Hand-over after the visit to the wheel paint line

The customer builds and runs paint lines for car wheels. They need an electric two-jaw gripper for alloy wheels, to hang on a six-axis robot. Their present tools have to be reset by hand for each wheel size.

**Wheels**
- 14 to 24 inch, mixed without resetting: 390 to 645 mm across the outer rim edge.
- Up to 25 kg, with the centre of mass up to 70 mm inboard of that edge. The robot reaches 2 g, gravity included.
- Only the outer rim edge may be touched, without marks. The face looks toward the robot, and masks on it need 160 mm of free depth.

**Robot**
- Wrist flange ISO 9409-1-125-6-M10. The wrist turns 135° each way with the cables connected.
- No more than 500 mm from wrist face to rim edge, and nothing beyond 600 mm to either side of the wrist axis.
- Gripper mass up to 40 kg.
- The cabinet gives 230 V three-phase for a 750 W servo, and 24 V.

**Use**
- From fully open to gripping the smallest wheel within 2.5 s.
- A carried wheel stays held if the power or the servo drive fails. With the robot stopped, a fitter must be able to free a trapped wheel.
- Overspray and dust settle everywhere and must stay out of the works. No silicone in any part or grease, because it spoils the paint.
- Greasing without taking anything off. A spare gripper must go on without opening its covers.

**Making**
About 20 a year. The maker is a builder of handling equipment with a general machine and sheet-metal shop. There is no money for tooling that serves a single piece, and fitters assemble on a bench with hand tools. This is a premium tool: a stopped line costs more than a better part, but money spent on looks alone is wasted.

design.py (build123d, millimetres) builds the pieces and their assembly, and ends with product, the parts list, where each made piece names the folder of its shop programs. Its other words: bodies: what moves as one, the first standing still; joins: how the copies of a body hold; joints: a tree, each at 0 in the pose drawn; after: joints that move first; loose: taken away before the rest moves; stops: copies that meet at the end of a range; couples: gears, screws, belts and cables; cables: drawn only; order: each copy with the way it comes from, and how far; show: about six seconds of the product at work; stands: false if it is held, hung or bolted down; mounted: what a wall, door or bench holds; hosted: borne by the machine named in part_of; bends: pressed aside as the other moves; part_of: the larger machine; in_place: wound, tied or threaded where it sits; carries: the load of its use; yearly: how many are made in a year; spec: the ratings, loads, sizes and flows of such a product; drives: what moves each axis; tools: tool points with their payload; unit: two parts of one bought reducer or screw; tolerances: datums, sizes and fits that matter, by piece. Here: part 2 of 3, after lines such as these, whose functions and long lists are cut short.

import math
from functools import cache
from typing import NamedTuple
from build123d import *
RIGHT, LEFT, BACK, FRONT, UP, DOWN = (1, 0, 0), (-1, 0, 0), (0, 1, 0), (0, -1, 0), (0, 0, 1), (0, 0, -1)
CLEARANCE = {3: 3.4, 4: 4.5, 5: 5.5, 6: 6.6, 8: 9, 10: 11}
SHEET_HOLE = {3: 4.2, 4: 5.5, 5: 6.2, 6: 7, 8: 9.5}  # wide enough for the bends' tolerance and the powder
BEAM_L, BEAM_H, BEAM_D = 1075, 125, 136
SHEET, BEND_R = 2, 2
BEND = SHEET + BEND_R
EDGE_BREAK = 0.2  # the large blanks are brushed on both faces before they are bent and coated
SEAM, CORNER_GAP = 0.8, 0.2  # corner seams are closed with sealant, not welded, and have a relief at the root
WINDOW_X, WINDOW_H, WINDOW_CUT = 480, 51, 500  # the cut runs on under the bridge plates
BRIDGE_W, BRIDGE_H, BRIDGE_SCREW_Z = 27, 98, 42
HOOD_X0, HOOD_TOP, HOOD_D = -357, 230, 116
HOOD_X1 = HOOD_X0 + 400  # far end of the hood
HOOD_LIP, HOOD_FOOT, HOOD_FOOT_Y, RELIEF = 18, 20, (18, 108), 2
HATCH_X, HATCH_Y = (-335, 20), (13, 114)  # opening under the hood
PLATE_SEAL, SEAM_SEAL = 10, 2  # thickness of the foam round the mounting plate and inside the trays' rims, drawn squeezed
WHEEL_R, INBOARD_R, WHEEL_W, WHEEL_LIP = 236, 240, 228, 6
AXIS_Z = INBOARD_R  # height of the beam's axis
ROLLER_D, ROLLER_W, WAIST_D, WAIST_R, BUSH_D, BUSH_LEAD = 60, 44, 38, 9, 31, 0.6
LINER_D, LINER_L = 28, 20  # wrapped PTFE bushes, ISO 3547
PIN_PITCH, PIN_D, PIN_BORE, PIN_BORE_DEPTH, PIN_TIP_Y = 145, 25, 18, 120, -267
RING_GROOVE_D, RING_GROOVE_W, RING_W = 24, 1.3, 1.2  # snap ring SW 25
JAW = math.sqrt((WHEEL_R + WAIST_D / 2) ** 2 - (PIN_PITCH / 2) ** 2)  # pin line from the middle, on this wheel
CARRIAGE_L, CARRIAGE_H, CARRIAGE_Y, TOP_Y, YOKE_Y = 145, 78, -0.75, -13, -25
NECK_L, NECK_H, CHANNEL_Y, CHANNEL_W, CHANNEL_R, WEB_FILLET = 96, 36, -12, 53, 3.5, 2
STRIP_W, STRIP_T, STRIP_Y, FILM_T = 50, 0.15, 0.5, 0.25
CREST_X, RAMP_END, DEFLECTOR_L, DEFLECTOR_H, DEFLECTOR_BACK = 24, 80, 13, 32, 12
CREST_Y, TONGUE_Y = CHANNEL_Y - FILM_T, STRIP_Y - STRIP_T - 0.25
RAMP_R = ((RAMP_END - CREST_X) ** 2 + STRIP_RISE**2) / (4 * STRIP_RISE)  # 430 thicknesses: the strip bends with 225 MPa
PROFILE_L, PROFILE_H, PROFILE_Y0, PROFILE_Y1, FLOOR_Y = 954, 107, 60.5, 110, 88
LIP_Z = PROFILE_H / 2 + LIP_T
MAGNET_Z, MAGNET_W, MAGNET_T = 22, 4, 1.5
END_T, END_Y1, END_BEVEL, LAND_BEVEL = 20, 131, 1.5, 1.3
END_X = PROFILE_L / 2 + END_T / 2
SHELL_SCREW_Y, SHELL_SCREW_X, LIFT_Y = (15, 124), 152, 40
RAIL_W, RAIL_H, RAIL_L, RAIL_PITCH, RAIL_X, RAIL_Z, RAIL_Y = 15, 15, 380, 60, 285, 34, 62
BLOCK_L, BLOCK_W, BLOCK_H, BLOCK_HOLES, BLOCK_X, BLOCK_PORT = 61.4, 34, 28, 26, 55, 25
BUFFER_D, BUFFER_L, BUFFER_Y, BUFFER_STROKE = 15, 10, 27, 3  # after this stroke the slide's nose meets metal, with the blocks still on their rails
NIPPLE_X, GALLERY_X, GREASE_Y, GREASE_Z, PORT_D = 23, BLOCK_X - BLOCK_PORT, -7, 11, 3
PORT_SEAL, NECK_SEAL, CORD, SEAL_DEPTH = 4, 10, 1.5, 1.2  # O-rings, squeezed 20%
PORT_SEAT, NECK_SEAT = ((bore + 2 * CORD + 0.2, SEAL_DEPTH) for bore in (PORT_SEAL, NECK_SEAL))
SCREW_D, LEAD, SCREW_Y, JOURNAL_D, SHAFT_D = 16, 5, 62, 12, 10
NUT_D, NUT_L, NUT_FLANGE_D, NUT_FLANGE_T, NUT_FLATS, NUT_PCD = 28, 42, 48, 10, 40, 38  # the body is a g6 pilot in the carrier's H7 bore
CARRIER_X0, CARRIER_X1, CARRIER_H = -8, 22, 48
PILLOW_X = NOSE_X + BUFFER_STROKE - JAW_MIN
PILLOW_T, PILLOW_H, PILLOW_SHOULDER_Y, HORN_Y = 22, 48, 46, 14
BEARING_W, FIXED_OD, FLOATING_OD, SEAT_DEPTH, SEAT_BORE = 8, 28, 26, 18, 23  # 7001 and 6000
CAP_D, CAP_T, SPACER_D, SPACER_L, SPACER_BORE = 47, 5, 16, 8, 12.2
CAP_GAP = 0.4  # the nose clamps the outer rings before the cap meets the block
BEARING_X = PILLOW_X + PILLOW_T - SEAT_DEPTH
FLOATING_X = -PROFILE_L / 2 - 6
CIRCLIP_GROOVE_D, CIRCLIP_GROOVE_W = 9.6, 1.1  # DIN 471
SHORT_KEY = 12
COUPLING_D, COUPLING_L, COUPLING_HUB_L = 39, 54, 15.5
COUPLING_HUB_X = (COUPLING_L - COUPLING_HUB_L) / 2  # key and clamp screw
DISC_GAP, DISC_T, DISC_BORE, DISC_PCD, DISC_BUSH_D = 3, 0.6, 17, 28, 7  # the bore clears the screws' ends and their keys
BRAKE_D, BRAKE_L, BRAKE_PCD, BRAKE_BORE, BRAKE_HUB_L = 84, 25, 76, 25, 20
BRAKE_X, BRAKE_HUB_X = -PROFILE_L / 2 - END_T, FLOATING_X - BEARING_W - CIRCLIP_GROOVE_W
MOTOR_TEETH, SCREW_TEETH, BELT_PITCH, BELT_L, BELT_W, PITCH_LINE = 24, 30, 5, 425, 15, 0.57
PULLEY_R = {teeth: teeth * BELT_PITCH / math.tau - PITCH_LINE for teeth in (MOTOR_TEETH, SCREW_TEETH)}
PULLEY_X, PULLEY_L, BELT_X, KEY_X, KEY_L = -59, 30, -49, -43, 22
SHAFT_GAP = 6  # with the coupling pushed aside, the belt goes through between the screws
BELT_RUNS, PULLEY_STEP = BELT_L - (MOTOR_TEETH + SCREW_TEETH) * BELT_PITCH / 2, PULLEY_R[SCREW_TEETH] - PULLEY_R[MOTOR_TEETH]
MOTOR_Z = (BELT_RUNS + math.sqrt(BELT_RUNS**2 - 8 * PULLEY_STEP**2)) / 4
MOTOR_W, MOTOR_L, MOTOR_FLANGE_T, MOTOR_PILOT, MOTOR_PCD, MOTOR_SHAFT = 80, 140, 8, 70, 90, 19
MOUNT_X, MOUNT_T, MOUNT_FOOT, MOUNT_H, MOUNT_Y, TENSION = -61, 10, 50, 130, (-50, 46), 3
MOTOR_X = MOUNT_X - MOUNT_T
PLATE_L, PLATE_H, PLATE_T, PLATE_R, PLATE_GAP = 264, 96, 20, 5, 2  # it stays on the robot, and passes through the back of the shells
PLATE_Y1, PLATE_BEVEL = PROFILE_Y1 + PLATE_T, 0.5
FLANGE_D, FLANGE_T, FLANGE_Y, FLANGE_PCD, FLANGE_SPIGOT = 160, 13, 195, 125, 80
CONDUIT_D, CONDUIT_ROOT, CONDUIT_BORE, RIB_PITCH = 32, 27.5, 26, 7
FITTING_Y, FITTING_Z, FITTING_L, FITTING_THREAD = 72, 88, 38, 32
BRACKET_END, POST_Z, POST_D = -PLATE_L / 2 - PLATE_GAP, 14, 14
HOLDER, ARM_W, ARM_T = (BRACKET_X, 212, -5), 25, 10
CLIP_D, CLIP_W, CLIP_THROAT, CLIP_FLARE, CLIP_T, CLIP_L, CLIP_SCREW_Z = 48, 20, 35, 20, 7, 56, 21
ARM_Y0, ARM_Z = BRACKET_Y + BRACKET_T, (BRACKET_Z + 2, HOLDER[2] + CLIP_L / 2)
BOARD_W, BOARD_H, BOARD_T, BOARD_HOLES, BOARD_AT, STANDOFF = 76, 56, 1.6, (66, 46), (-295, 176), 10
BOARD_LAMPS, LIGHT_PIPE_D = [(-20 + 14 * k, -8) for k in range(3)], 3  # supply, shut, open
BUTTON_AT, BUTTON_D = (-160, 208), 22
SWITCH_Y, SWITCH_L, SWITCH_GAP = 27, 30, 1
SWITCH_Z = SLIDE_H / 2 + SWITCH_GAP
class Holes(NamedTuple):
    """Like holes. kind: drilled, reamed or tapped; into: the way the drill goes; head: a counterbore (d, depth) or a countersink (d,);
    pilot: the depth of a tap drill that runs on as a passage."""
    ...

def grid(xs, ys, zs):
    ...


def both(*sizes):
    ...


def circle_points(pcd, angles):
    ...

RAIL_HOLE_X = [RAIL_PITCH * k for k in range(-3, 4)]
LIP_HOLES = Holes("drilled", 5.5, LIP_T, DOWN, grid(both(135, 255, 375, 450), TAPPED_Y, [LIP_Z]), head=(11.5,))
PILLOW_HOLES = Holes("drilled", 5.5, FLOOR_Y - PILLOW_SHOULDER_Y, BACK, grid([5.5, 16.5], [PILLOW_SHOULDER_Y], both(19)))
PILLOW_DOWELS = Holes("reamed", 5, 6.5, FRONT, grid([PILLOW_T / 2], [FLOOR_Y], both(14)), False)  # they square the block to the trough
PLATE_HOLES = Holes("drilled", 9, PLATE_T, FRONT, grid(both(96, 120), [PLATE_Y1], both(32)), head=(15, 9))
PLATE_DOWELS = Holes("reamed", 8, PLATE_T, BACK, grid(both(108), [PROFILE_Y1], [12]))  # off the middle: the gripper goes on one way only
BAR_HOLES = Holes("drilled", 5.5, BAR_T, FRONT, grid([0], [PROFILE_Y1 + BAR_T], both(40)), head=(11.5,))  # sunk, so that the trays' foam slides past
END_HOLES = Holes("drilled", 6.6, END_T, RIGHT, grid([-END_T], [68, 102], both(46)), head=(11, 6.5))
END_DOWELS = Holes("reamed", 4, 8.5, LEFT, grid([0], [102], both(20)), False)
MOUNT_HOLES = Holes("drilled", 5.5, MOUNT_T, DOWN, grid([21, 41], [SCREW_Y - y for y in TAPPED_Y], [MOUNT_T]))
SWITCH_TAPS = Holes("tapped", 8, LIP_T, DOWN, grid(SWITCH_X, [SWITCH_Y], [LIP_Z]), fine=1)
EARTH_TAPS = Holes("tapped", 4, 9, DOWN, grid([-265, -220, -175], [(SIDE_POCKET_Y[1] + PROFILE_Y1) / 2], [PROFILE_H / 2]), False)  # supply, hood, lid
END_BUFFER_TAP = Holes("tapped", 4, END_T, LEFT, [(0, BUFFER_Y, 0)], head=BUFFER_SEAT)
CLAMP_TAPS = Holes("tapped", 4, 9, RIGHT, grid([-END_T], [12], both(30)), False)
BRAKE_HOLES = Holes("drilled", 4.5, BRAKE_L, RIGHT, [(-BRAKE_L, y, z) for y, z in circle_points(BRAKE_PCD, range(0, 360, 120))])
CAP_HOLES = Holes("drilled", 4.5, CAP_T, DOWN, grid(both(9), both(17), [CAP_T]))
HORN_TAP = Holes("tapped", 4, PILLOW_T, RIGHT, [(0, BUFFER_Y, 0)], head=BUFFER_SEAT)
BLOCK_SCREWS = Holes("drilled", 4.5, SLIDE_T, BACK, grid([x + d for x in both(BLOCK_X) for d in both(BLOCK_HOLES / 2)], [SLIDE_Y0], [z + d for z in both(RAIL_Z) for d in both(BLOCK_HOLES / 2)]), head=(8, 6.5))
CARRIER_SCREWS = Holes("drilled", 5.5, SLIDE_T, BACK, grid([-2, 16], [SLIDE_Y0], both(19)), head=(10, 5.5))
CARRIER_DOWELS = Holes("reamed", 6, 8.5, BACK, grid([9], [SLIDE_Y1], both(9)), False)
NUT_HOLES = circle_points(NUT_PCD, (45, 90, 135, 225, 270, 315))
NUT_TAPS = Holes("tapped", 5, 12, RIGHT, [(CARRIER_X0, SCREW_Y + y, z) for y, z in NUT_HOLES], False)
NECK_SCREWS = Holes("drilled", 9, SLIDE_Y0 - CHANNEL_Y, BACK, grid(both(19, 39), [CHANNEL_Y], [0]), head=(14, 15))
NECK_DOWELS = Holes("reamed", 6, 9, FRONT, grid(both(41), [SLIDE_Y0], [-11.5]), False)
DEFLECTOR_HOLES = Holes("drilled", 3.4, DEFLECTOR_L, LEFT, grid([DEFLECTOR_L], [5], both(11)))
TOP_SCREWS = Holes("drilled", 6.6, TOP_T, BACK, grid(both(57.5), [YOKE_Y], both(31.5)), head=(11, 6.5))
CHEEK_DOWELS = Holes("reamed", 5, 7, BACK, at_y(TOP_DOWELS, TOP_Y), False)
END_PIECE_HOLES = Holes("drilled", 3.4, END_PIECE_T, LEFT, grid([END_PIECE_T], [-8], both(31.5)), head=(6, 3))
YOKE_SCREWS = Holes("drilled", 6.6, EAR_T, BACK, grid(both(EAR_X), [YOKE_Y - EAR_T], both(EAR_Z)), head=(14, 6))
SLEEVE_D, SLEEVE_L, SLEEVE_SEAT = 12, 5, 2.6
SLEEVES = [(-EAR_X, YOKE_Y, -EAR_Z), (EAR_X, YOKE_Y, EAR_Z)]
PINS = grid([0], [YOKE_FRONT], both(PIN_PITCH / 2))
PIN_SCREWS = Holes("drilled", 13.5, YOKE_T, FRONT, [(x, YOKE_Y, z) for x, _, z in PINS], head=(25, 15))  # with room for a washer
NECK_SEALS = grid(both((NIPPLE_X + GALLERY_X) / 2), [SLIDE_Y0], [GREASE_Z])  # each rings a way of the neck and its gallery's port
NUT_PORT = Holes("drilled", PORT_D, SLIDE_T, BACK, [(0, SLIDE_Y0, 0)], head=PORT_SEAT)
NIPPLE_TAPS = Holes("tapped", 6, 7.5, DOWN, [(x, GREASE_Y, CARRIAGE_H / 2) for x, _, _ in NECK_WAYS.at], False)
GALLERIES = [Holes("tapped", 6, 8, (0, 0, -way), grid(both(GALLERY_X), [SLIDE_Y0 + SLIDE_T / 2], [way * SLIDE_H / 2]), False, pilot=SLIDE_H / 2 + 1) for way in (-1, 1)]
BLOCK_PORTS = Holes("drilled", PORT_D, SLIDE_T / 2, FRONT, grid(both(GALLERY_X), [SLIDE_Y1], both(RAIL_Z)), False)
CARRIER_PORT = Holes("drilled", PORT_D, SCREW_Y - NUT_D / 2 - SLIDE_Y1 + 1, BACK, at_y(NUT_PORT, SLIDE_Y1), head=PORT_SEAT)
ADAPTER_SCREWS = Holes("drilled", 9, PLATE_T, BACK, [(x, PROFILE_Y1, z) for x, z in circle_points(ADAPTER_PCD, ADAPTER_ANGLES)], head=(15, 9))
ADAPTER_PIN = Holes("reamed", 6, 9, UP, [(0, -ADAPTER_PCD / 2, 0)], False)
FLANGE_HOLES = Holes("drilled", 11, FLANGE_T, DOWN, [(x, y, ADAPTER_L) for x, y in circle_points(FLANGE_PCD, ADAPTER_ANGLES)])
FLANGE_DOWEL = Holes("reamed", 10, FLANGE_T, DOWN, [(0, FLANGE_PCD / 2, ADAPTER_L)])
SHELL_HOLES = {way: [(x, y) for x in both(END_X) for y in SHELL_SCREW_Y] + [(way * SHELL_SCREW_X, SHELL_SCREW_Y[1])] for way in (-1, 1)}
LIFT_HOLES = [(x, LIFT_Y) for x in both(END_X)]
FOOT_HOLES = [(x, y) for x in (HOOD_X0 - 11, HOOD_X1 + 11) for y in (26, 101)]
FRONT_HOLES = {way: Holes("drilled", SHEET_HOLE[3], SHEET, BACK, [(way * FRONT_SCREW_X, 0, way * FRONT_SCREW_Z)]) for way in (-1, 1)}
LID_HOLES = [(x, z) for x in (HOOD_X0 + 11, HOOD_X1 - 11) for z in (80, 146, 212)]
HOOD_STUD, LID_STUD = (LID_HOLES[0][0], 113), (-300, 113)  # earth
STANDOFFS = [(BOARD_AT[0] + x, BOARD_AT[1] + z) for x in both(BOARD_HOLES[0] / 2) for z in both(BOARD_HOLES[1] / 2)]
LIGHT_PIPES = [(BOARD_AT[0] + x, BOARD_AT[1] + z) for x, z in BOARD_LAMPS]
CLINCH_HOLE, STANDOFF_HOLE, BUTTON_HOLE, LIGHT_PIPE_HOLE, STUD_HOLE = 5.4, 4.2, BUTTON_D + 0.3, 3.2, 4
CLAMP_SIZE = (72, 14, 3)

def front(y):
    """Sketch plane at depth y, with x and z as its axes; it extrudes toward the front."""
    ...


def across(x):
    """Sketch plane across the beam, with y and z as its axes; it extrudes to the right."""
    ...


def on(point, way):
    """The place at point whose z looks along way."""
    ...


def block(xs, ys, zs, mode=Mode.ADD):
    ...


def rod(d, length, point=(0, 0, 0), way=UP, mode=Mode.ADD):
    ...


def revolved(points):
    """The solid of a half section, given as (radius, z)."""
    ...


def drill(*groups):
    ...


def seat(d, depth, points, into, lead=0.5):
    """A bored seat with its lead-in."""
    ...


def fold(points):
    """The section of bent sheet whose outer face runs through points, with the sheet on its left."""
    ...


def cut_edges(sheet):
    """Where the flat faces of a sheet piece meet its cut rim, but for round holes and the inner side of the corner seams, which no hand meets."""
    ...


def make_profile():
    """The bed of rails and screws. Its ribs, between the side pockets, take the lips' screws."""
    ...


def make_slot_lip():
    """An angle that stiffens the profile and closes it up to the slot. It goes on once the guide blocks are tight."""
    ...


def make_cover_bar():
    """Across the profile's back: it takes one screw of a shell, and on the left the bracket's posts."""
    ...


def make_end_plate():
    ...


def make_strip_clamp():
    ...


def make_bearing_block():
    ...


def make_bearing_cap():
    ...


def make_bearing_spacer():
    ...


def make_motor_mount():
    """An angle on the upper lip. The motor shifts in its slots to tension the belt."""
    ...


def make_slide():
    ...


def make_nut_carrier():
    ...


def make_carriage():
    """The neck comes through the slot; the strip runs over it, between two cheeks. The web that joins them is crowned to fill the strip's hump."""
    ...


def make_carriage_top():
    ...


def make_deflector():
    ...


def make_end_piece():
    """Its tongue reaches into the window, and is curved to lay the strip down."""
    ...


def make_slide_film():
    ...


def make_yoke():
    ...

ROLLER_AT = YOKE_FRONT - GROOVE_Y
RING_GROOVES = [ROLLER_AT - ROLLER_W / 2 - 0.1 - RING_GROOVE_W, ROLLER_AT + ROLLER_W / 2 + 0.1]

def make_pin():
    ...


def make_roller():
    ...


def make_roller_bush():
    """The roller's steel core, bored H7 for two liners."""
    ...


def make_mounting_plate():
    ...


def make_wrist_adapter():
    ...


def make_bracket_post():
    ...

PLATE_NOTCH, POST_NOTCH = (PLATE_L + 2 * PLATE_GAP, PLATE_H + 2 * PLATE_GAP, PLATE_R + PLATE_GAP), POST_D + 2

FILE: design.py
def shell(way):
    """A tray that closes the beam from below (-1) or from above (1)."""
    half, outer, rim = BEAM_L / 2, way * BEAM_H / 2, way * SEAM / 2
    flat = (outer - way * BEND, rim)
    with BuildPart() as part:
        extrude(across(0) * fold([(0, rim), (0, outer), (BEAM_D, outer), (BEAM_D, rim)][::-way]), half - BEND, both=True)
        extrude(front(BEAM_D / 2) * fold([(-half, rim), (-half, outer), (half, outer), (half, rim)][::-way]), BEAM_D / 2 - BEND, both=True)
        for ys in (0, SHEET), (BEAM_D - SHEET, BEAM_D):  # the flanges run on into the corners
            block(both(half - SHEET - CORNER_GAP), ys, flat)
        for side in -1, 1:
            block((side * half, side * (half - SHEET)), (0, BEAM_D), flat)
        with BuildSketch(front(SHEET)):
            Rectangle(2 * WINDOW_CUT, WINDOW_H)
            with Locations([(x, way * BRIDGE_SCREW_Z) for x in both(END_X)]):
                Circle(SHEET_HOLE[6] / 2)
        extrude(amount=SHEET, mode=Mode.SUBTRACT)
        drill(FRONT_HOLES[way])
        with BuildSketch(front(BEAM_D)):
            RectangleRounded(*PLATE_NOTCH)
            with Locations((-SHELL_SCREW_X, 0)):
                SlotCenterToCenter(2 * POST_Z, POST_NOTCH, rotation=90)
        extrude(amount=SHEET, mode=Mode.SUBTRACT)
        with BuildSketch(Plane.XY.offset(outer)):
            with Locations(SHELL_HOLES[way]):
                Circle(SHEET_HOLE[5] / 2)
            if way > 0:
                with Locations(FOOT_HOLES):
                    Circle(CLINCH_HOLE / 2)
                with Locations(LIFT_HOLES):
                    Circle(SHEET_HOLE[8] / 2)
                with Locations((sum(HATCH_X) / 2, sum(HATCH_Y) / 2)):
                    RectangleRounded(HATCH_X[1] - HATCH_X[0], HATCH_Y[1] - HATCH_Y[0], 3)
        extrude(amount=-way * SHEET, mode=Mode.SUBTRACT)
        chamfer(cut_edges(part.part), EDGE_BREAK)
    return part.part


def make_lower_shell():
    return shell(-1)


def make_upper_shell():
    return shell(1)


def make_plate_seal():
    """Half of the foam frame that the mounting plate slides into."""
    with BuildPart() as part:
        with BuildSketch(front(BEAM_D - SHEET)):
            Rectangle(PLATE_L + 2 * PLATE_SEAL, PLATE_H + 2 * PLATE_SEAL)
            RectangleRounded(PLATE_L, PLATE_H, PLATE_R, mode=Mode.SUBTRACT)
            Rectangle(BEAM_L, BEAM_H, align=(Align.CENTER, Align.MIN), mode=Mode.INTERSECT)
        extrude(amount=PLATE_SEAL)
    return part.part


def make_seam_seal():
    """Foam inside a tray's rim, from the plate seal round one end to the bridge plate. On the left a bracket post passes through it."""
    end, back, zs = SHEET - BEAM_L / 2, BEAM_D - SHEET, (0, 2 * POST_Z)
    with BuildPart() as part:
        block((end, -PLATE_L / 2 - PLATE_SEAL), (back - SEAM_SEAL, back), zs)
        block((end, end + SEAM_SEAL), (SHEET, back), zs)
        block((end, 1 - WINDOW_X - BRIDGE_W), (SHEET, SHEET + SEAM_SEAL), zs)
        rod(POST_D, BEAM_D, (-SHELL_SCREW_X, 0, POST_Z), BACK, Mode.SUBTRACT)
    return part.part


def make_bridge_plate():
    with BuildPart() as part:
        with BuildSketch():
            with Locations((END_X - WINDOW_X - BRIDGE_W / 2, 0)):
                RectangleRounded(BRIDGE_W, BRIDGE_H, 1)
            with Locations([(0, z) for z in both(BRIDGE_SCREW_Z)]):
                Circle(CLEARANCE[6] / 2, mode=Mode.SUBTRACT)
        extrude(amount=SHEET)
    return part.part


def make_hood():
    """Both ends and the roof fold back from the front wall; the ends' lips take the lid, and two feet stand on the upper shell."""
    x0, x1, z0, z1 = HOOD_X0, HOOD_X1, BEAM_H / 2, HOOD_TOP
    with BuildPart() as part:
        plan = fold([(x0 + HOOD_LIP, HOOD_D), (x0, HOOD_D), (x0, 0), (x1, 0), (x1, HOOD_D), (x1 - HOOD_LIP, HOOD_D)])
        extrude(Plane.XY.offset(z0) * plan, z1 - z0, dir=UP)
        block((x0 - 1, x1 + 1), (-1, BEND), (z1 - BEND, z1), Mode.SUBTRACT)
        extrude(across(x0 + BEND) * fold([(HOOD_D / 2, z1), (0, z1), (0, z0)]), x1 - x0 - 2 * BEND, dir=RIGHT)
        block((x0 + SHEET + CORNER_GAP, x1 - SHEET - CORNER_GAP), (BEND, HOOD_D - BEND), (z1 - SHEET, z1))
        block((x0 + HOOD_LIP + 1, x1 - HOOD_LIP - 1), (BEND, HOOD_D), (z1 - SHEET, z1))
        for x, way in (x0, 1), (x1, -1):
            block((x, x + way * SHEET), (HOOD_FOOT_Y[0] - RELIEF, HOOD_FOOT_Y[1] + RELIEF), (z0, z0 + BEND + 1), Mode.SUBTRACT)
            foot = fold([(x - way * HOOD_FOOT, z0), (x + way * SHEET, z0), (x + way * SHEET, z0 + 2 * BEND)][::way])
            extrude(front(HOOD_FOOT_Y[0]) * foot, HOOD_FOOT_Y[1] - HOOD_FOOT_Y[0], dir=BACK)
        rod(FITTING_THREAD + 0.5, SHEET, (x0, FITTING_Y, FITTING_Z), RIGHT, Mode.SUBTRACT)
        drill(Holes("drilled", SHEET_HOLE[4], SHEET, UP, [(x, y, z0) for x, y in FOOT_HOLES]))
        drill(Holes("drilled", CLINCH_HOLE, SHEET, FRONT, [(x, HOOD_D, z) for x, z in LID_HOLES]))
        rod(STUD_HOLE, SHEET, (HOOD_STUD[0], HOOD_D, HOOD_STUD[1]), FRONT, Mode.SUBTRACT)
        chamfer(cut_edges(part.part), EDGE_BREAK)
    return part.part


def make_hood_lid():
    with BuildPart() as part:
        with BuildSketch():
            with Locations((HOOD_X0, BEAM_H / 2)):
                RectangleRounded(HOOD_X1 - HOOD_X0, HOOD_TOP - BEAM_H / 2, 1, align=Align.MIN)
            for points, d in (LID_HOLES, SHEET_HOLE[4]), ([LID_STUD], STUD_HOLE), (STANDOFFS, STANDOFF_HOLE), (LIGHT_PIPES, LIGHT_PIPE_HOLE), ([BUTTON_AT], BUTTON_HOLE):
                with Locations(points):
                    Circle(d / 2, mode=Mode.SUBTRACT)
        extrude(amount=SHEET)
        chamfer(cut_edges(part.part), EDGE_BREAK)
    return part.part


def make_junction_board():
    with BuildPart() as part:
        with BuildSketch():
            Rectangle(BOARD_W, BOARD_H)
            with GridLocations(*BOARD_HOLES, 2, 2):
                Circle(3.2 / 2, mode=Mode.SUBTRACT)
        extrude(amount=BOARD_T)
    return part.part


# Standard parts

def hexagon(across_flats, z, height, mode=Mode.ADD):
    extrude(Face(Wire.make_polygon([(x, y, z) for x, y in circle_points(across_flats / math.cos(math.pi / 6), range(0, 360, 60))])), height, dir=UP, mode=mode)


def shank(d, length):
    return [(0, -length), (0.4 * d, -length), (d / 2, 0.1 * d - length)]


@cache
def make_cap_screw(d, length):
    head, key = {3: (5.5, 2.5), 4: (7, 3), 5: (8.5, 4), 6: (10, 5), 8: (13, 6), 10: (16, 8), 12: (18, 10)}[d]
    with BuildPart() as part:
        add(revolved([*shank(d, length), (d / 2, 0), (head / 2, 0), (head / 2, 0.9 * d), (head / 2 - 0.1 * d, d), (0, d)]))
        hexagon(key, 0.45 * d, d, Mode.SUBTRACT)
    return part.part


@cache
def make_button_screw(d, length):
    head, height, key = {3: (5.7, 1.65, 2), 4: (7.6, 2.2, 2.5), 5: (9.5, 2.75, 3), 6: (10.5, 3.3, 4), 8: (14, 4.4, 5)}[d]
    with BuildPart() as part:
        with BuildSketch(Plane.XZ):
            with BuildLine():
                Polyline((0.6 * key, height), (0, height), *shank(d, length), (d / 2, 0), (head / 2, 0), (head / 2, 0.15 * height))
                RadiusArc((head / 2, 0.15 * height), (0.6 * key, height), -0.6 * head)
            make_face()
        revolve(axis=Axis.Z)
        hexagon(key, 0.4 * height, height, Mode.SUBTRACT)
    return part.part


def make_sunk_screw(d, length):
    with BuildPart() as part:
        add(revolved([*shank(d, length), (d / 2, -0.62 * d), (1.12 * d, 0), (0, 0)]))
        hexagon(0.6 * d, -0.44 * d, d, Mode.SUBTRACT)
    return part.part


def make_set_screw(d, length):
    with BuildPart() as part:
        add(revolved([*shank(d, length), (d / 2, 0), (0, 0)]))
        hexagon(d / 2, -length / 2, d, Mode.SUBTRACT)
    return part.part


@cache
def make_dowel(d, length):
    with BuildPart() as part:
        rod(d, length)
        chamfer(part.edges().filter_by(GeomType.CIRCLE), 0.1 * d)
    return part.part


@cache
def make_ring(bore, outside, height):
    with BuildPart() as part:
        rod(outside, height)
        rod(bore, height, mode=Mode.SUBTRACT)
    return part.part


@cache
def make_o_ring(bore):
    with BuildPart() as part:
        Torus((bore + CORD) / 2, CORD / 2)
    return part.part


def make_grease_nipple():
    with BuildPart() as part:
        add(revolved([*shank(6, 5.5), (3, 0), (0, 0)]))
        hexagon(7, 0, 3)
        add(revolved([(0, -5.5), (1, -5.5), (1, 1.5), (2.75, 3), (0, 3)]), mode=Mode.SUBTRACT)
    return part.part


def make_snap_ring(bore, outside, height):
    # the circlip's lugs are left off
    with BuildPart() as part:
        add(make_ring(bore, outside, height))
        block((0, outside), (-1, 1), (0, height), Mode.SUBTRACT)
    return part.part


def make_nut(d, across_flats, height):
    with BuildPart() as part:
        hexagon(across_flats, 0, height)
        rod(d, height, mode=Mode.SUBTRACT)
    return part.part


@cache
def make_stop_nut(d):
    (across_flats, height), collar = {4: (7, 3.2), 6: (10, 5.2)}[d], 1.8
    with BuildPart() as part:
        hexagon(across_flats, 0, height)
        rod(0.9 * across_flats, collar, (0, 0, height))
        rod(d, height + collar, mode=Mode.SUBTRACT)
    return part.part


LOCK_NUT_T = 8


def make_lock_nut():
    with BuildPart() as part:
        with BuildSketch():
            Circle(11)
            Rectangle(19, 19, mode=Mode.INTERSECT)
            Circle(JOURNAL_D / 2, mode=Mode.SUBTRACT)
        extrude(amount=LOCK_NUT_T)
        rod(1.7, 2, (8, 0, LOCK_NUT_T / 2), RIGHT, Mode.SUBTRACT)  # socket of its set screw
    return part.part


LUG_T, LUG_L, LUG_BARREL = 0.8, 16, 4.4


def make_ring_terminal():
    """The wire leaves along x."""
    with BuildPart() as part:
        with BuildSketch():
            Circle(4)
            Rectangle(LUG_L / 2 + 2, 3, align=(Align.MIN, Align.CENTER))
            Circle(4.3 / 2, mode=Mode.SUBTRACT)
        extrude(amount=LUG_T)
        rod(LUG_BARREL, LUG_L / 2, (LUG_L / 2, 0, LUG_BARREL / 2 + 0.1), RIGHT)
    return part.part


def make_clinch_nut():
    with BuildPart() as part:
        add(revolved([(2, -0.9), (CLINCH_HOLE / 2, -0.9), (CLINCH_HOLE / 2, 0), (3.95, 0), (3.95, 2), (2, 2)]))
    return part.part


def make_outer_ring(inner, outside):
    """With the balls and seals, which stand 0.3 back from the faces."""
    a, b, c = inner / 2 + 0.05, outside / 2 - 2.5, outside / 2
    with BuildPart() as part:
        add(revolved([(a, 0.3), (b, 0.3), (b, 0), (c, 0), (c, BEARING_W), (b, BEARING_W), (b, BEARING_W - 0.3), (a, BEARING_W - 0.3)]))
    return part.part


def rail_section(play):
    """The rail's waisted section about its seat; play widens it to the block's passage."""
    w, top = RAIL_W / 2 + play, -RAIL_H - play
    half = [(0, w), (-4, w), (-6, w - 2), (-9, w - 2), (-11, w), (top + 1, w), (top, w - 1)]
    return Face(Wire.make_polygon([(0, y, z) for y, z in half] + [(0, y, -z) for y, z in half[::-1]]))


RAIL_HOLES = Holes("drilled", 4.5, RAIL_H, BACK, grid(RAIL_HOLE_X, [-RAIL_H], [0]), head=(7.5, 5.3))
BLOCK_TAPS = Holes("tapped", 4, 6, BACK, grid(both(BLOCK_HOLES / 2), [-BLOCK_H], both(BLOCK_HOLES / 2)), False)


def make_rail():
    with BuildPart() as part:
        extrude(rail_section(0), RAIL_L / 2, both=True)
        drill(RAIL_HOLES)
    return part.part


def make_guide_block():
    with BuildPart() as part:
        block(both(19.7), (-BLOCK_H, -4.3), both(BLOCK_W / 2))
        block(both(BLOCK_L / 2), (0.5 - BLOCK_H, -4.3), both(BLOCK_W / 2 - 0.5))  # return caps and end seals
        rod(10, 1, (BLOCK_PORT, -BLOCK_H, 0), BACK)  # the top grease port
        extrude(rail_section(0.03), BLOCK_L, both=True, mode=Mode.SUBTRACT)
        drill(BLOCK_TAPS, Holes("drilled", 2, 4, BACK, [(BLOCK_PORT, -BLOCK_H, 0)], False, PORT_SEAT))
    return part.part


NUT_X = BEARING_X + 2 * BEARING_W + SPACER_L


def make_key(width, length):
    """DIN 6885 A; its underside is z = 0."""
    with BuildPart() as part:
        with BuildSketch():
            SlotOverall(length, width)
        extrude(amount=width)
    return part.part


KEY_SEAT = SHAFT_D / 2 - 1.8
COUPLING_KEY = Plane((-COUPLING_HUB_X, KEY_SEAT, 0), x_dir=RIGHT, z_dir=BACK).location
BRAKE_KEY = Pos(BRAKE_HUB_X - BRAKE_HUB_L / 2, 0, KEY_SEAT)
CIRCLIP_X = (FLOATING_X - BEARING_W, BRAKE_HUB_X - BRAKE_HUB_L)


def make_ball_screw(driven):
    """Rolled and hardened, with its ends machined by the supplier, who cuts the coupling's keyway in phase with the track. Each carries a brake, and the driven one also the pulley."""
    # the ball track is left off, and the k5 journals are drawn at their nominal size
    with BuildPart() as part:
        for d, x0, x1 in (SHAFT_D, CIRCLIP_X[-1] - 4, -SHAFT_GAP / 2), (JOURNAL_D, BEARING_X, PULLEY_X), (SCREW_D, FLOATING_X, BEARING_X):
            rod(d, x1 - x0, (x0, 0, 0), RIGHT)
        chamfer(part.edges().filter_by(GeomType.CIRCLE).group_by(Axis.X)[0] + part.edges().filter_by(GeomType.CIRCLE).group_by(Axis.X)[-1], 0.5)
        with Locations([on((x, 0, 0), LEFT) for x in CIRCLIP_X]):
            add(make_ring(CIRCLIP_GROOVE_D, SCREW_D, CIRCLIP_GROOVE_W), mode=Mode.SUBTRACT)
        with Locations([COUPLING_KEY, BRAKE_KEY]):
            add(make_key(3, SHORT_KEY), mode=Mode.SUBTRACT)
        if driven:
            with Locations((KEY_X, 0, KEY_SEAT)):
                add(make_key(3, KEY_L), mode=Mode.SUBTRACT)
    return part.part


BRAKE_SOCKET = (6 - BRAKE_L, BRAKE_D / 2 + 4, 5)


def make_brake_case():
    """Friction plate, armature and magnet, with the socket of its coil."""
    x, y, z = BRAKE_SOCKET
    with BuildPart() as part:
        rod(BRAKE_D, BRAKE_L, way=LEFT)
        rod(BRAKE_BORE, BRAKE_L, way=LEFT, mode=Mode.SUBTRACT)
        block((x - 5, x + 5), (y - 5, y + 4), (-z, z))
        drill(BRAKE_HOLES)
    return part.part


def make_brake_hub():
    with BuildPart() as part:
        rod(BRAKE_BORE - 1, BRAKE_HUB_L, way=LEFT)
        rod(SHAFT_D, BRAKE_HUB_L, way=LEFT, mode=Mode.SUBTRACT)
        block((0, -BRAKE_HUB_L), both(1.5), (0, SHAFT_D / 2 + 1.4), Mode.SUBTRACT)
    return part.part


def make_ball_nut():
    with BuildPart() as part:
        with BuildSketch(across(0)):
            Circle(NUT_FLANGE_D / 2)
            Rectangle(NUT_FLATS, NUT_FLANGE_D, mode=Mode.INTERSECT)
            with Locations(NUT_HOLES):
                Circle(CLEARANCE[5] / 2, mode=Mode.SUBTRACT)
        extrude(amount=-NUT_FLANGE_T)
        rod(NUT_D - 0.02, NUT_L - NUT_FLANGE_T, way=RIGHT)
        rod(PORT_D, NUT_D, (-CARRIER_X0, 0, 0), FRONT, Mode.SUBTRACT)  # grease hole
        rod(SCREW_D + 0.1, NUT_L, (-NUT_FLANGE_T, 0, 0), RIGHT, Mode.SUBTRACT)
    return part.part


GROOVE_R, GROOVE_DEPTH, HUB_D, SET_SCREW_X = 1.6, 2.2, {MOTOR_TEETH: 32, SCREW_TEETH: 36}, 24


def make_pulley(teeth, bore, key, keyway, flanged):
    """A stock pulley with a DIN 6885 keyway and a set screw over the key. The belt slides onto the one without flanges."""
    belt, r = BELT_X - PULLEY_X, PULLEY_R[teeth]
    with BuildPart() as part:
        with BuildSketch(across(belt)):
            Circle(r)
            with PolarLocations(r, teeth):
                SlotOverall(2 * GROOVE_DEPTH, 2 * GROOVE_R, mode=Mode.SUBTRACT)
        extrude(amount=belt, both=True)
        for x in (0, 2 * belt - 1.5) if flanged else ():
            rod(42, 1.5, (x, 0, 0), RIGHT)
        rod(HUB_D[teeth], PULLEY_L - 2 * belt, (2 * belt, 0, 0), RIGHT)
        rod(bore, PULLEY_L, way=RIGHT, mode=Mode.SUBTRACT)
        block((0, PULLEY_L), both(key / 2), (0, bore / 2 + keyway), Mode.SUBTRACT)
        rod(4, r, (SET_SCREW_X, 0, bore / 2), UP, Mode.SUBTRACT)
    return part.part


def make_belt():
    lean = math.asin(PULLEY_STEP / MOTOR_Z)
    out, along = Vector(math.cos(lean), math.sin(lean)), Vector(-math.sin(lean), math.cos(lean))
    with BuildPart() as part:
        with BuildSketch(across(0)):
            for over, mode in (1.72, Mode.ADD), (0.02, Mode.SUBTRACT):  # its back, and the land between its teeth
                low, high = PULLEY_R[SCREW_TEETH] + over, PULLEY_R[MOTOR_TEETH] + over
                with BuildLine():
                    run = Line(out * low, Vector(0, MOTOR_Z) + out * high)
                    RadiusArc((0, -low), run @ 0, -low)
                    RadiusArc(run @ 1, (0, MOTOR_Z + high), -high)
                    mirror(about=Plane.YZ)
                make_face(mode=mode)
            teeth = [out * (PULLEY_R[SCREW_TEETH] - 0.48) + along * BELT_PITCH * k for k in range(3, int(MOTOR_Z / BELT_PITCH) - 1)]
            with Locations([(y, tooth.Y) for tooth in teeth for y in both(tooth.X)]):
                Circle(1.5)  # the teeth that lie in the pulleys are left out
        extrude(amount=BELT_W / 2, both=True)
    return part.part


COUPLING_SCREWS = grid(both(COUPLING_HUB_X), [-3], [12])


def make_coupling():
    """Two clamp hubs and a spacer. Each pack of steel discs is bolted to its hub at two places and to the spacer at the two between: stiff in torsion, soft every other way."""
    # each pack is drawn as one disc, and its bolts as plain studs
    end = COUPLING_L / 2
    hub = (end - COUPLING_HUB_L, end)
    disc = hub[0] - DISC_GAP / 2
    with BuildPart() as part:
        rod(COUPLING_D, disc - DISC_GAP / 2, way=RIGHT)  # half of the spacer
        rod(COUPLING_D, DISC_T, (disc - DISC_T / 2, 0, 0), RIGHT)
        rod(DISC_BORE, hub[0], way=RIGHT, mode=Mode.SUBTRACT)
        rod(COUPLING_D, COUPLING_HUB_L, (end, 0, 0), LEFT)
        for (y, z), way in zip(circle_points(DISC_PCD, range(0, 360, 90)), (RIGHT, LEFT) * 2):
            rod(DISC_BUSH_D, DISC_GAP / 2, (disc, y, z), way)
        seat(SHAFT_D, COUPLING_HUB_L, [(end, 0, 0)], LEFT)
        block(hub, (-0.6, 0.6), (0, COUPLING_D), Mode.SUBTRACT)
        block(hub, (0, SHAFT_D / 2 + 1.4), both(1.5), Mode.SUBTRACT)  # keyway
        mirror(about=Plane.YZ)
        for point in COUPLING_SCREWS:
            rod(7.4, COUPLING_D, point, FRONT, Mode.SUBTRACT)
            rod(CLEARANCE[4], 3, point, BACK, Mode.SUBTRACT)
            rod(4, COUPLING_D, point, BACK, Mode.SUBTRACT)
    return part.part


MOTOR_HOLES = Holes("drilled", 6.6, MOTOR_FLANGE_T, LEFT, [(0, y, z) for y, z in circle_points(MOTOR_PCD, range(45, 360, 90))])
MOTOR_SOCKETS = {"power": (-42, -20, 24), "encoder": (-115, 4, 18)}  # x, y, d
SOCKET_Z, SOCKET_L = MOTOR_W / 2 + 16, 40


def make_servo_case():
    with BuildPart() as part:
        for x0, x1, width, corner in (0, -MOTOR_FLANGE_T, MOTOR_W, 4), (-MOTOR_FLANGE_T, -95, MOTOR_W - 2, 24), (-95, -MOTOR_L, MOTOR_W - 4, 22):  # flange, stator, encoder
            with BuildSketch(across(x0)) as section:
                Rectangle(width, width)
                chamfer(section.vertices(), corner)
            extrude(amount=x1 - x0)
        rod(MOTOR_PILOT, 3, way=RIGHT)
        rod(MOTOR_SHAFT + 0.1, 130, (3, 0, 0), LEFT, Mode.SUBTRACT)
        for x, y, d in MOTOR_SOCKETS.values():  # keyed angle sockets with their plugs
            block((x - d / 2, x + d / 2), (y - d / 2, y + d / 2), (MOTOR_W / 2 - 12, SOCKET_Z + d / 2))
            rod(d - 2, SOCKET_L, (x, y, SOCKET_Z), LEFT)
        drill(MOTOR_HOLES)
    return part.part


def make_servo_rotor():
    with BuildPart() as part:
        rod(MOTOR_SHAFT, 166, (40, 0, 0), LEFT)
        chamfer(part.edges().filter_by(GeomType.CIRCLE).sort_by(Axis.X)[-1], 1)
        with Locations((KEY_X - MOTOR_X, 0, MOTOR_SHAFT / 2 - 3.5)):
            add(make_key(6, KEY_L), mode=Mode.SUBTRACT)
    return part.part


def make_buffer():
    with BuildPart() as part:
        add(revolved([*shank(4, 8), (2, 0), (BUFFER_D / 2, 0), (BUFFER_D / 2, BUFFER_L - 1), (BUFFER_D / 2 - 1, BUFFER_L), (0, BUFFER_L)]))
    return part.part


def make_magnet_strip():
    with BuildPart() as part:
        Box(PROFILE_L - 2, MAGNET_T, MAGNET_W - 0.2)
    return part.part

def make_cover_strip():
    """It lies on the magnets, climbs through each carriage, and turns down over both end plates."""
    end, crest, bend = PROFILE_L / 2 + END_T, CREST_Y, 2
    tail = CLAMP_TAPS.at[0][1] + CLAMP_SIZE[1] / 2
    with BuildPart() as part:
        with BuildSketch(Plane.XY.offset(-STRIP_W / 2)):
            with BuildLine():
                for t in 0, STRIP_T:
                    here = Line((-end - t, tail), (-end - t, STRIP_Y + bend)) @ 1
                    here = TangentArc(here, (bend - end, STRIP_Y - t), tangent=(0, -1)) @ 1
                    for way, level, top in (-1, STRIP_Y - t, crest - t), (1, crest - t, STRIP_Y - t):
                        start, stop = (-JAW + way * x for x in (CREST_X, RAMP_END)[::way])
                        Line(here, (start, level))
                        radius = RAMP_R + way * t
                        share = radius / (2 * RAMP_R)
                        first = TangentArc((start, level), (start + share * (stop - start), level + share * (top - level)), tangent=(1, 0))
                        here = TangentArc(first @ 1, (stop, top), tangent=first % 1) @ 1
                    Line(here, (0, STRIP_Y - t))
                Line((-end, tail), (-end - STRIP_T, tail))
                mirror(about=Plane.YZ)
            make_face()
        extrude(amount=STRIP_W, dir=UP)
    return part.part


BUTTON_DEPTH, BUTTON_CAP, GUARD_BORE = 30, 19, 27  # a gloved finger reaches the cap's whole stroke


def make_push_button():
    r, cap = BUTTON_D / 2, BUTTON_CAP / 2
    with BuildPart() as part:
        add(revolved([(0, 5 - BUTTON_DEPTH), (r, 5 - BUTTON_DEPTH), (r, -6), (r + 2, -6), (r + 2, -SHEET), (r, -SHEET), (r, 5), (cap, 5), (cap, 9), (cap - 1, 10), (0, 10)]))
        block((-3, 3), (-0.3, 0.3), (-BUTTON_DEPTH, 5 - BUTTON_DEPTH))
    return part.part


def make_button_guard():
    r, bore = BUTTON_D / 2, GUARD_BORE / 2
    with BuildPart() as part:
        add(revolved([(r, 0), (bore + 2.5, 0), (bore + 2.5, 12), (bore, 12), (bore, 4), (r, 4)]))
    return part.part


def make_light_pipe():
    r = LIGHT_PIPE_D / 2
    with BuildPart() as part:
        add(revolved([(0, -8), (r - 0.3, -8), (r, -7.7), (r, 0), (r + 0.4, 0), (r + 0.4, 0.5), (r - 0.5, 1), (0, 1)]))
    return part.part


def make_conduit_fitting():
    # the rubber insert that grips the four cables is left out
    with BuildPart() as part:
        rod(FITTING_THREAD, 12, way=DOWN)
        hexagon(37, 0, 8)
        rod(37, FITTING_L - 8, (0, 0, 8))
        rod(CONDUIT_D + 0.1, FITTING_L, (0, 0, 14), mode=Mode.SUBTRACT)
        rod(CONDUIT_BORE, FITTING_L, (0, 0, -12), mode=Mode.SUBTRACT)
    return part.part


def make_arm_plug():
    with BuildPart() as part:
        add(revolved([(CONDUIT_D / 2 + 0.05, -22), (18, -22), (19, -20), (19, 14), (21, 14), (21, 32), (18, 32), (18, 26), (0, 26), (0, 20), (13, 20), (13, 0), (CONDUIT_D / 2 + 0.05, 0)]))
    return part.part


CLIP_FOOT = HOLDER[1] - ARM_Y0 - ARM_T
CLIP_HOLES = Holes("drilled", 6.6, CLIP_T, FRONT, grid([0], [CLIP_T - CLIP_FOOT], both(CLIP_SCREW_Z)))


def make_conduit_clip():
    """A closed ring with flared mouths. The conduit slides in it, and takes up to 280 from its loop: enough for 150 degrees of the wrist each way."""
    with BuildPart() as part:
        Cylinder(CLIP_D / 2, CLIP_W)
        block(both(ARM_W / 2), (-CLIP_FOOT, 0), both(CLIP_W / 2))
        block(both(ARM_W / 2), (-CLIP_FOOT, CLIP_T - CLIP_FOOT), both(CLIP_L / 2))
        with BuildSketch(Plane.XZ):
            Rectangle(CLIP_D / 2, CLIP_W, align=(Align.MIN, Align.CENTER))
            with Locations((CLIP_THROAT / 2 + CLIP_FLARE, 0)):
                Circle(CLIP_FLARE, mode=Mode.SUBTRACT)
        revolve(axis=Axis.Z, mode=Mode.SUBTRACT)
        drill(CLIP_HOLES)
    return part.part


@cache
def conduit_path():
    """Out of the hood, round in a loop, down behind the beam through the holder, and slack to the forearm."""
    x, y, z = HOLDER
    mouth = (HOOD_X0 - FITTING_L - 10, FITTING_Y, FITTING_Z)
    loop = [(-450, 71, 86), (-494, 70, 88), (-523, 85, 108), (-526, 119, 144), (-489, 156, 181), (-425, 188, 210), (-360, 200, 216), (-305, 203, 201), (-245, 208, 150), (-212, 211, 82)]
    slack = [(-207, 237, -63), (-216, 295, -100), (-254, 390, -121), (-298, 456, -99), (-319, 495, -63)]
    leaves = Vector(-0.35, 0.88, 0.32).normalized()
    end = Vector(-337, 530, -37)
    with BuildLine() as path:
        Line((HOOD_X0 - 14, FITTING_Y, FITTING_Z), mouth)
        Spline(mouth, *loop, (x, y, z + 14), tangents=(LEFT, DOWN))
        Line((x, y, z + 14), (x, y, z - 12))
        Spline((x, y, z - 12), *slack, end, tangents=(DOWN, leaves), tangent_scalars=(1, 1))
        Line(end, end + leaves * 28)
    return path.wire()


def conduit_frames(distances):
    """Planes square to the conduit that follow it without twisting."""
    path, side, frames = conduit_path(), Vector(BACK), []
    for s in distances:
        way = path % (s / path.length)
        side = (side - way * side.dot(way)).normalized()
        frames.append(Plane(path @ (s / path.length), x_dir=side, z_dir=way))
    return frames


def make_conduit():
    length = conduit_path().length
    ribs = round(length / RIB_PITCH)
    stations = [(length * (k + f) / ribs, d) for k in range(ribs) for f, d in ((0, CONDUIT_ROOT), (0.28, CONDUIT_D), (0.72, CONDUIT_D))] + [(length, CONDUIT_ROOT)]
    frames = conduit_frames([s for s, _ in stations])
    outer = [Wire.make_circle(d / 2, frame) for frame, (_, d) in zip(frames, stations)]
    inner = [Wire.make_circle(CONDUIT_BORE / 2, frame) for frame in frames[::3]]
    skins = [face for wires in (outer, inner) for face in Shell.make_loft(wires, ruled=True).faces()]
    return Solid(Shell([*skins, Face(outer[0], [inner[0]]), Face(outer[-1], [inner[-1]])]))


def make_wheel():
    """The work: a 17 x 7.5J alloy wheel with five split spokes and a 5 x 112 bolt circle; z = 0 is the middle of its outboard flange."""
    r, lip, back, spoke = WHEEL_R, WHEEL_LIP, WHEEL_W - WHEEL_LIP, -13
    bolts = circle_points(112, range(spoke + 36, 360, 72))
    with BuildPart() as part:
        add(revolved([(33, 20), (80, 14), (180, 12), (204, 16), (204, 46), (180, 32), (84, 34), (60, 46), (33, 46)]))  # hub and spokes
        for x, y in bolts:
            rod(34, 40, (x, y, 22))
        with BuildSketch(Plane.XY.offset(-lip)) as windows:
            Circle(194)
            with PolarLocations(110, 5, spoke):
                Rectangle(220, 84, mode=Mode.SUBTRACT)
            fillet(windows.vertices(), 8)
            with PolarLocations(149, 5, spoke):
                SlotOverall(90, 22)
            with Locations(bolts):
                Circle(7.5)
        extrude(amount=80, mode=Mode.SUBTRACT)
        with BuildSketch(Plane.XZ):  # rim
            with BuildLine():
                FilletPolyline((r - lip, -lip), (196, 18), (196, 72), (201, 97), (205, 137), (209, 167), (212, 203), (225, 212), (228, back), (INBOARD_R, back),
                               (INBOARD_R, 212), (218, 203), (218, 186), (220, 178), (214, 167), (210, 137), (206, 97), (201, 72), (202, 56), (220, 35), (218, 27), (218, lip), (r - lip, lip), radius=3)
                ThreePointArc((r - lip, lip), (r, 0), (r - lip, -lip))
            make_face()
        revolve(axis=Axis.Z)
    return part.part


# Places

BEAM = Pos(0, 0, AXIS_Z)
HALVES = [BEAM, BEAM * Rot(0, 180, 0)]
JAWS = [half * Pos(-JAW, 0, 0) for half in HALVES]
JAW_ENDS = [jaw * turn for jaw in JAWS for turn in (Location(), Rot(0, 180, 0))]
END_PLATES = [half * Pos(-PROFILE_L / 2, 0, 0) for half in HALVES]
PILLOWS = [half * Pos(PILLOW_X, 0, 0) for half in HALVES]
SCREWS = [half * Pos(0, SCREW_Y, 0) for half in HALVES]
RAILS = [half * Pos(-RAIL_X, RAIL_Y, z) for half in HALVES for z in both(RAIL_Z)]
DEFLECTORS = [end * Pos(NECK_L / 2, 0, 0) for end in JAW_ENDS]
END_PIECES = [end * Pos(CARRIAGE_L / 2, 0, 0) for end in JAW_ENDS]
PIN_FEET = [jaw * on(point, FRONT) for jaw in JAWS for point in PINS]
BLOCKS = [jaw * Pos(x, RAIL_Y, z) * Rot(0, 180 * (x > 0), 0) for jaw in JAWS for x in both(BLOCK_X) for z in both(RAIL_Z)]  # their ports toward the middle
BARS = [half * Pos(-SHELL_SCREW_X, 0, 0) for half in HALVES]
BRAKES = [screw * Pos(BRAKE_X, 0, 0) for screw in SCREWS]
MOUNT = BEAM * Pos(MOUNT_X, SCREW_Y, LIP_Z) * Rot(0, 0, 180)
MOTOR = BEAM * Pos(MOTOR_X, SCREW_Y, MOTOR_Z)
ADAPTER = BEAM * Pos(0, PLATE_Y1, 0) * Rot(-90, 0, 0)
BOARD_Y = HOOD_D + SHEET - STANDOFF
BOARD = BEAM * Pos(BOARD_AT[0], BOARD_Y, BOARD_AT[1]) * Rot(90, 0, 0)
STUDS = [(HOOD_STUD[0], HOOD_D, HOOD_STUD[1]), (LID_STUD[0], HOOD_D + SHEET, LID_STUD[1])]
LUGS = [Plane(point, x_dir=LEFT, z_dir=UP) for point in EARTH_TAPS.at] + [Plane((x, y - SHEET, z), x_dir=RIGHT, z_dir=FRONT) for x, y, z in STUDS]
BUTTON = BEAM * on((BUTTON_AT[0], HOOD_D + SHEET, BUTTON_AT[1]), BACK)
FITTING = BEAM * Plane((HOOD_X0, FITTING_Y, FITTING_Z), x_dir=BACK, z_dir=LEFT).location


def heads(places, holes, proud=0.0):
    """Where the screws of those holes bear."""
    sunk = holes.head[1] if len(holes.head) == 2 else 0
    return [place * on(Vector(point) + Vector(holes.into) * (sunk - proud), -Vector(holes.into)) for place in places for point in holes.at]


def pinned(places, holes, start):
    """Where dowels begin that stand start deep in those holes."""
    return [place * on(Vector(point) + Vector(holes.into) * start, holes.into) for place in places for point in holes.at]


def facing(y):
    """The place of flat sheet that lies in x and z, with its back at y."""
    return BEAM * front(y).location


if __name__ == "__main__":
    profile, lip, magnet, end_plate, clamp, strip = make_profile(), make_slot_lip(), make_magnet_strip(), make_end_plate(), make_strip_clamp(), make_cover_strip()
    rail, guide, buffer, slide, carrier, nut = make_rail(), make_guide_block(), make_buffer(), make_slide(), make_nut_carrier(), make_ball_nut()
    pillow, cap, spacer, lock_nut, circlip = make_bearing_block(), make_bearing_cap(), make_bearing_spacer(), make_lock_nut(), make_snap_ring(CIRCLIP_GROOVE_D, 14.5, 1)
    fixed_outer, floating_outer = make_outer_ring(17.1, FIXED_OD), make_outer_ring(15.1, FLOATING_OD)
    carriage, top, deflector, end_piece, film = make_carriage(), make_carriage_top(), make_deflector(), make_end_piece(), make_slide_film()
    yoke, pin, roller, bush, ring = make_yoke(), make_pin(), make_roller(), make_roller_bush(), make_snap_ring(RING_GROOVE_D, 28.5, RING_W)
    bridge, post, clinch, sunk, switch_nut = make_bridge_plate(), make_bracket_post(), make_clinch_nut(), make_sunk_screw(5, 16), make_nut(8, 13, 4)
    switch, light_pipe, lug, stud = Solid.make_cylinder(4, SWITCH_L), make_light_pipe(), make_ring_terminal(), Solid.make_cylinder(STUD_HOLE / 2, 10)
    bar, short_key, nipple, plug = make_cover_bar(), make_key(3, SHORT_KEY), make_grease_nipple(), make_set_screw(6, 6)
    bar_screw, brake_case, brake_hub, plate_seal, seam_seal = make_sunk_screw(5, 30), make_brake_case(), make_brake_hub(), make_plate_seal(), make_seam_seal()
    fixed_bearings = [screw * on((BEARING_X + k * BEARING_W, 0, 0), RIGHT) for screw in SCREWS for k in (0, 1)]
    floating_bearings = [screw * on((FLOATING_X, 0, 0), LEFT) for screw in SCREWS]
    caps = [screw * Plane((PILLOW_X + PILLOW_T + CAP_GAP, 0, 0), x_dir=UP, z_dir=RIGHT).location for screw in SCREWS]

    assembly = Compound(children=[
        BEAM * profile,  # Profile-1
        *[place * rail for place in RAILS],  # Rail
        *[place * make_cap_screw(4, 16) for place in heads(RAILS, RAIL_HOLES)],  # Rail screw
        *[place * lip for place in HALVES],  # Slot lip
        *[place * sunk for place in heads(HALVES, LIP_HOLES, -0.15)],  # Lip screw
        *[half * Pos(0, STRIP_Y + MAGNET_T / 2, MAGNET_Z) * magnet for half in HALVES],  # Magnet strip
        *[place * end_plate for place in END_PLATES],  # End plate
        *[place * make_dowel(4, 16) for place in pinned(END_PLATES, END_DOWELS, -8)],  # End dowel
        *[place * make_cap_screw(6, 25) for place in heads(END_PLATES, END_HOLES)],  # End screw
        *[place * buffer for place in heads(END_PLATES, END_BUFFER_TAP) + heads(PILLOWS, HORN_TAP)],  # Buffer
        BEAM * strip,  # Cover strip-1
        *[end * Plane((-END_T - STRIP_T, CLAMP_TAPS.at[0][1], 0), x_dir=UP, z_dir=LEFT).location * clamp for end in END_PLATES],  # Strip clamp
        *[place * make_cap_screw(4, 10) for place in heads(END_PLATES, CLAMP_TAPS, STRIP_T + CLAMP_SIZE[2])],  # Clamp screw
        *[place * bar for place in BARS],  # Cover bar
        *[place * bar_screw for place in heads(BARS, BAR_HOLES, -0.15)],  # Bar screw

        *[place * pillow for place in PILLOWS],  # Bearing block
        *[place * make_cap_screw(5, 50) for place in heads(PILLOWS, PILLOW_HOLES)],  # Bearing block screw
        *[place * make_dowel(5, 14) for place in pinned(PILLOWS, PILLOW_DOWELS, -8)],  # Bearing block dowel
        *[place * fixed_outer for place in fixed_bearings],  # Fixed bearing outer
        *[place * make_ring(JOURNAL_D, 17.1, BEARING_W) for place in fixed_bearings],  # Fixed bearing inner
        *[place * floating_outer for place in floating_bearings],  # Floating bearing outer
        *[place * make_ring(SHAFT_D, 15.1, BEARING_W) for place in floating_bearings],  # Floating bearing inner
        *[SCREWS[k] * on((CIRCLIP_X[n] - 0.05, 0, 0), LEFT) * circlip for k, n in ((0, 0), (1, 0), (0, 1), (1, 1))],  # Circlip
        *[place * cap for place in caps],  # Bearing cap
        *[place * make_cap_screw(4, 12) for place in heads(caps, CAP_HOLES)],  # Cap screw
        *[screw * on((NUT_X - SPACER_L, 0, 0), RIGHT) * spacer for screw in SCREWS],  # Bearing spacer
        *[screw * on((NUT_X, 0, 0), RIGHT) * lock_nut for screw in SCREWS],  # Lock nut
        SCREWS[0] * make_ball_screw(True),  # Right hand screw-1
        SCREWS[1] * make_ball_screw(False),  # Left hand screw-1
        JAWS[0] * Pos(CARRIER_X0, SCREW_Y, 0) * nut,  # Right hand nut-1
        JAWS[1] * Pos(CARRIER_X0, SCREW_Y, 0) * nut,  # Left hand nut-1
        SCREWS[0] * make_coupling(),  # Coupling-1
        *[SCREWS[0] * on(point, FRONT) * make_cap_screw(4, 10) for point in COUPLING_SCREWS],  # Coupling screw
        *[screw * COUPLING_KEY * short_key for screw in SCREWS],  # Coupling key
        *[screw * BRAKE_KEY * short_key for screw in SCREWS],  # Brake key
        *[screw * Pos(BRAKE_HUB_X, 0, 0) * brake_hub for screw in SCREWS],  # Brake hub
        *[place * brake_case for place in BRAKES],  # Brake case
        *[place * make_cap_screw(4, 35) for place in heads(BRAKES, BRAKE_HOLES)],  # Brake screw
        SCREWS[0] * Pos(KEY_X, 0, KEY_SEAT) * make_key(3, KEY_L),  # Screw key-1
        SCREWS[0] * Pos(PULLEY_X, 0, 0) * make_pulley(SCREW_TEETH, SHAFT_D, 3, 1.4, False),  # Screw pulley-1
        SCREWS[0] * Pos(PULLEY_X + SET_SCREW_X, 0, SHAFT_D / 2 + 1.2 + 6) * make_set_screw(4, 6),  # Set screw-1
        SCREWS[0] * Pos(BELT_X, 0, 0) * make_belt(),  # Belt-1
        MOUNT * make_motor_mount(),  # Motor mount-1
        *[place * make_cap_screw(5, 25) for place in heads([MOUNT], MOUNT_HOLES)],  # Mount screw
        MOTOR * make_servo_case(),  # Servo case-1
        MOTOR * make_servo_rotor(),  # Servo rotor-1
        *[place * make_ring(6.4, 12, 1.6) for place in heads([MOTOR], MOTOR_HOLES, MOUNT_T)],  # Motor washer
        *[place * make_cap_screw(6, 30) for place in heads([MOTOR], MOTOR_HOLES, MOUNT_T + 1.6)],  # Motor screw
        *[place * make_stop_nut(6) for place in pinned([MOTOR], MOTOR_HOLES, MOTOR_FLANGE_T)],  # Motor nut
        MOTOR * Pos(KEY_X - MOTOR_X, 0, MOTOR_SHAFT / 2 - 3.5) * make_key(6, KEY_L),  # Motor key-1
        MOTOR * Pos(PULLEY_X - MOTOR_X, 0, 0) * make_pulley(MOTOR_TEETH, MOTOR_SHAFT, 6, 2.8, True),  # Motor pulley-1
        MOTOR * Pos(PULLEY_X - MOTOR_X + SET_SCREW_X, 0, MOTOR_SHAFT / 2 + 2.5 + 6) * make_set_screw(4, 6),  # Set screw-2
        *[place * switch for place in heads([BEAM], SWITCH_TAPS, SWITCH_Z - LIP_Z)],  # Limit switch
        *[place * switch_nut for place in heads([BEAM], SWITCH_TAPS)],  # Switch nut

        *[place * guide for place in BLOCKS],  # Guide block
        *[place * slide for place in JAWS],  # Slide
        *[place * make_cap_screw(4, 12) for place in heads(JAWS, BLOCK_SCREWS)],  # Block screw
        *[place * carrier for place in JAWS],  # Nut carrier
        *[place * make_cap_screw(5, 20) for place in heads(JAWS, NUT_TAPS, NUT_FLANGE_T)],  # Nut screw
        *[place * make_cap_screw(5, 16) for place in heads(JAWS, CARRIER_SCREWS)],  # Carrier screw
        *[place * make_dowel(6, 16) for place in pinned(JAWS, CARRIER_DOWELS, -8)],  # Carrier dowel
        *[place * carriage for place in JAWS],  # Carriage
        *[place * make_dowel(6, 16) for place in pinned(JAWS, NECK_DOWELS, -8)],  # Neck dowel
        *[place * make_cap_screw(8, 30) for place in heads(JAWS, NECK_SCREWS)],  # Neck screw
        *[place * nipple for place in heads(JAWS, NIPPLE_TAPS)],  # Grease nipple
        *[place * plug for jaw in JAWS for holes in GALLERIES for place in heads([jaw], holes)],  # Grease plug
        *[jaw * on((x, y + SEAL_DEPTH / 2, z), BACK) * make_o_ring(PORT_SEAL) for jaw in JAWS for x, y, z in BLOCK_PORTS.at + CARRIER_PORT.at + NUT_PORT.at],  # Port seal
        *[jaw * on((x, y + SEAL_DEPTH / 2, z), BACK) * make_o_ring(NECK_SEAL) for jaw in JAWS for x, y, z in NECK_SEALS],  # Neck seal
        *[place * deflector for place in DEFLECTORS],  # Deflector
        *[place * make_button_screw(3, 20) for place in heads(DEFLECTORS, DEFLECTOR_HOLES)],  # Deflector screw
        *[place * film for place in JAWS],  # Slide film
        *[place * top for place in JAWS],  # Carriage top
        *[place * make_dowel(5, 14) for place in pinned(JAWS, CHEEK_DOWELS, -8)],  # Top dowel
        *[place * make_cap_screw(6, 16) for place in heads(JAWS, TOP_SCREWS)],  # Top screw
        *[place * end_piece for place in END_PIECES],  # End piece
        *[place * make_cap_screw(3, 12) for place in heads(END_PIECES, END_PIECE_HOLES)],  # End piece screw
        *[jaw * on(point, FRONT) * Pos(0, 0, -SLEEVE_L / 2) * make_ring(CLEARANCE[6], SLEEVE_D, SLEEVE_L) for jaw in JAWS for point in SLEEVES],  # Centring sleeve
        *[place * yoke for place in JAWS],  # Yoke
        *[place * make_cap_screw(6, 30) for place in heads(JAWS, YOKE_SCREWS)],  # Yoke screw
        *[place * pin for place in PIN_FEET],  # Pin
        *[place * make_ring(13, 24, 2.5) for place in heads(JAWS, PIN_SCREWS)],  # Pin washer
        *[place * make_cap_screw(12, 35) for place in heads(JAWS, PIN_SCREWS, 2.5)],  # Pin screw
        *[foot * Pos(0, 0, z + (RING_GROOVE_W - RING_W) / 2) * ring for foot in PIN_FEET for z in RING_GROOVES],  # Snap ring
        *[foot * Pos(0, 0, ROLLER_AT) * bush for foot in PIN_FEET],  # Roller bush
        *[foot * Pos(0, 0, ROLLER_AT + z) * make_ring(PIN_D, LINER_D + 0.05, LINER_L) for foot in PIN_FEET for z in (-ROLLER_W / 2, ROLLER_W / 2 - LINER_L)],  # Roller liner
        *[foot * Pos(0, 0, ROLLER_AT) * roller for foot in PIN_FEET],  # Roller

        BEAM * make_mounting_plate(),  # Mounting plate-1
        *[place * make_dowel(8, 20) for place in pinned([BEAM], PLATE_DOWELS, -9)],  # Plate dowel
        *[place * make_cap_screw(8, 25) for place in heads([BEAM], PLATE_HOLES)],  # Plate screw
        ADAPTER * make_wrist_adapter(),  # Wrist adapter-1
        *[place * make_dowel(6, 16) for place in pinned([ADAPTER], ADAPTER_PIN, -8)],  # Adapter dowel
        *[place * make_cap_screw(8, 25) for place in heads([BEAM], ADAPTER_SCREWS)],  # Adapter screw
        *[place * make_dowel(10, 16) for place in pinned([ADAPTER], FLANGE_DOWEL, -8)],  # Flange dowel
        *[ADAPTER * on((x, y, z - FLANGE_T), DOWN) * make_cap_screw(10, 30) for x, y, z in FLANGE_HOLES.at],  # Flange screw

        BEAM * make_lower_shell(),  # Lower shell-1
        BEAM * make_upper_shell(),  # Upper shell-1
        *[place * plate_seal for place in HALVES],  # Plate seal
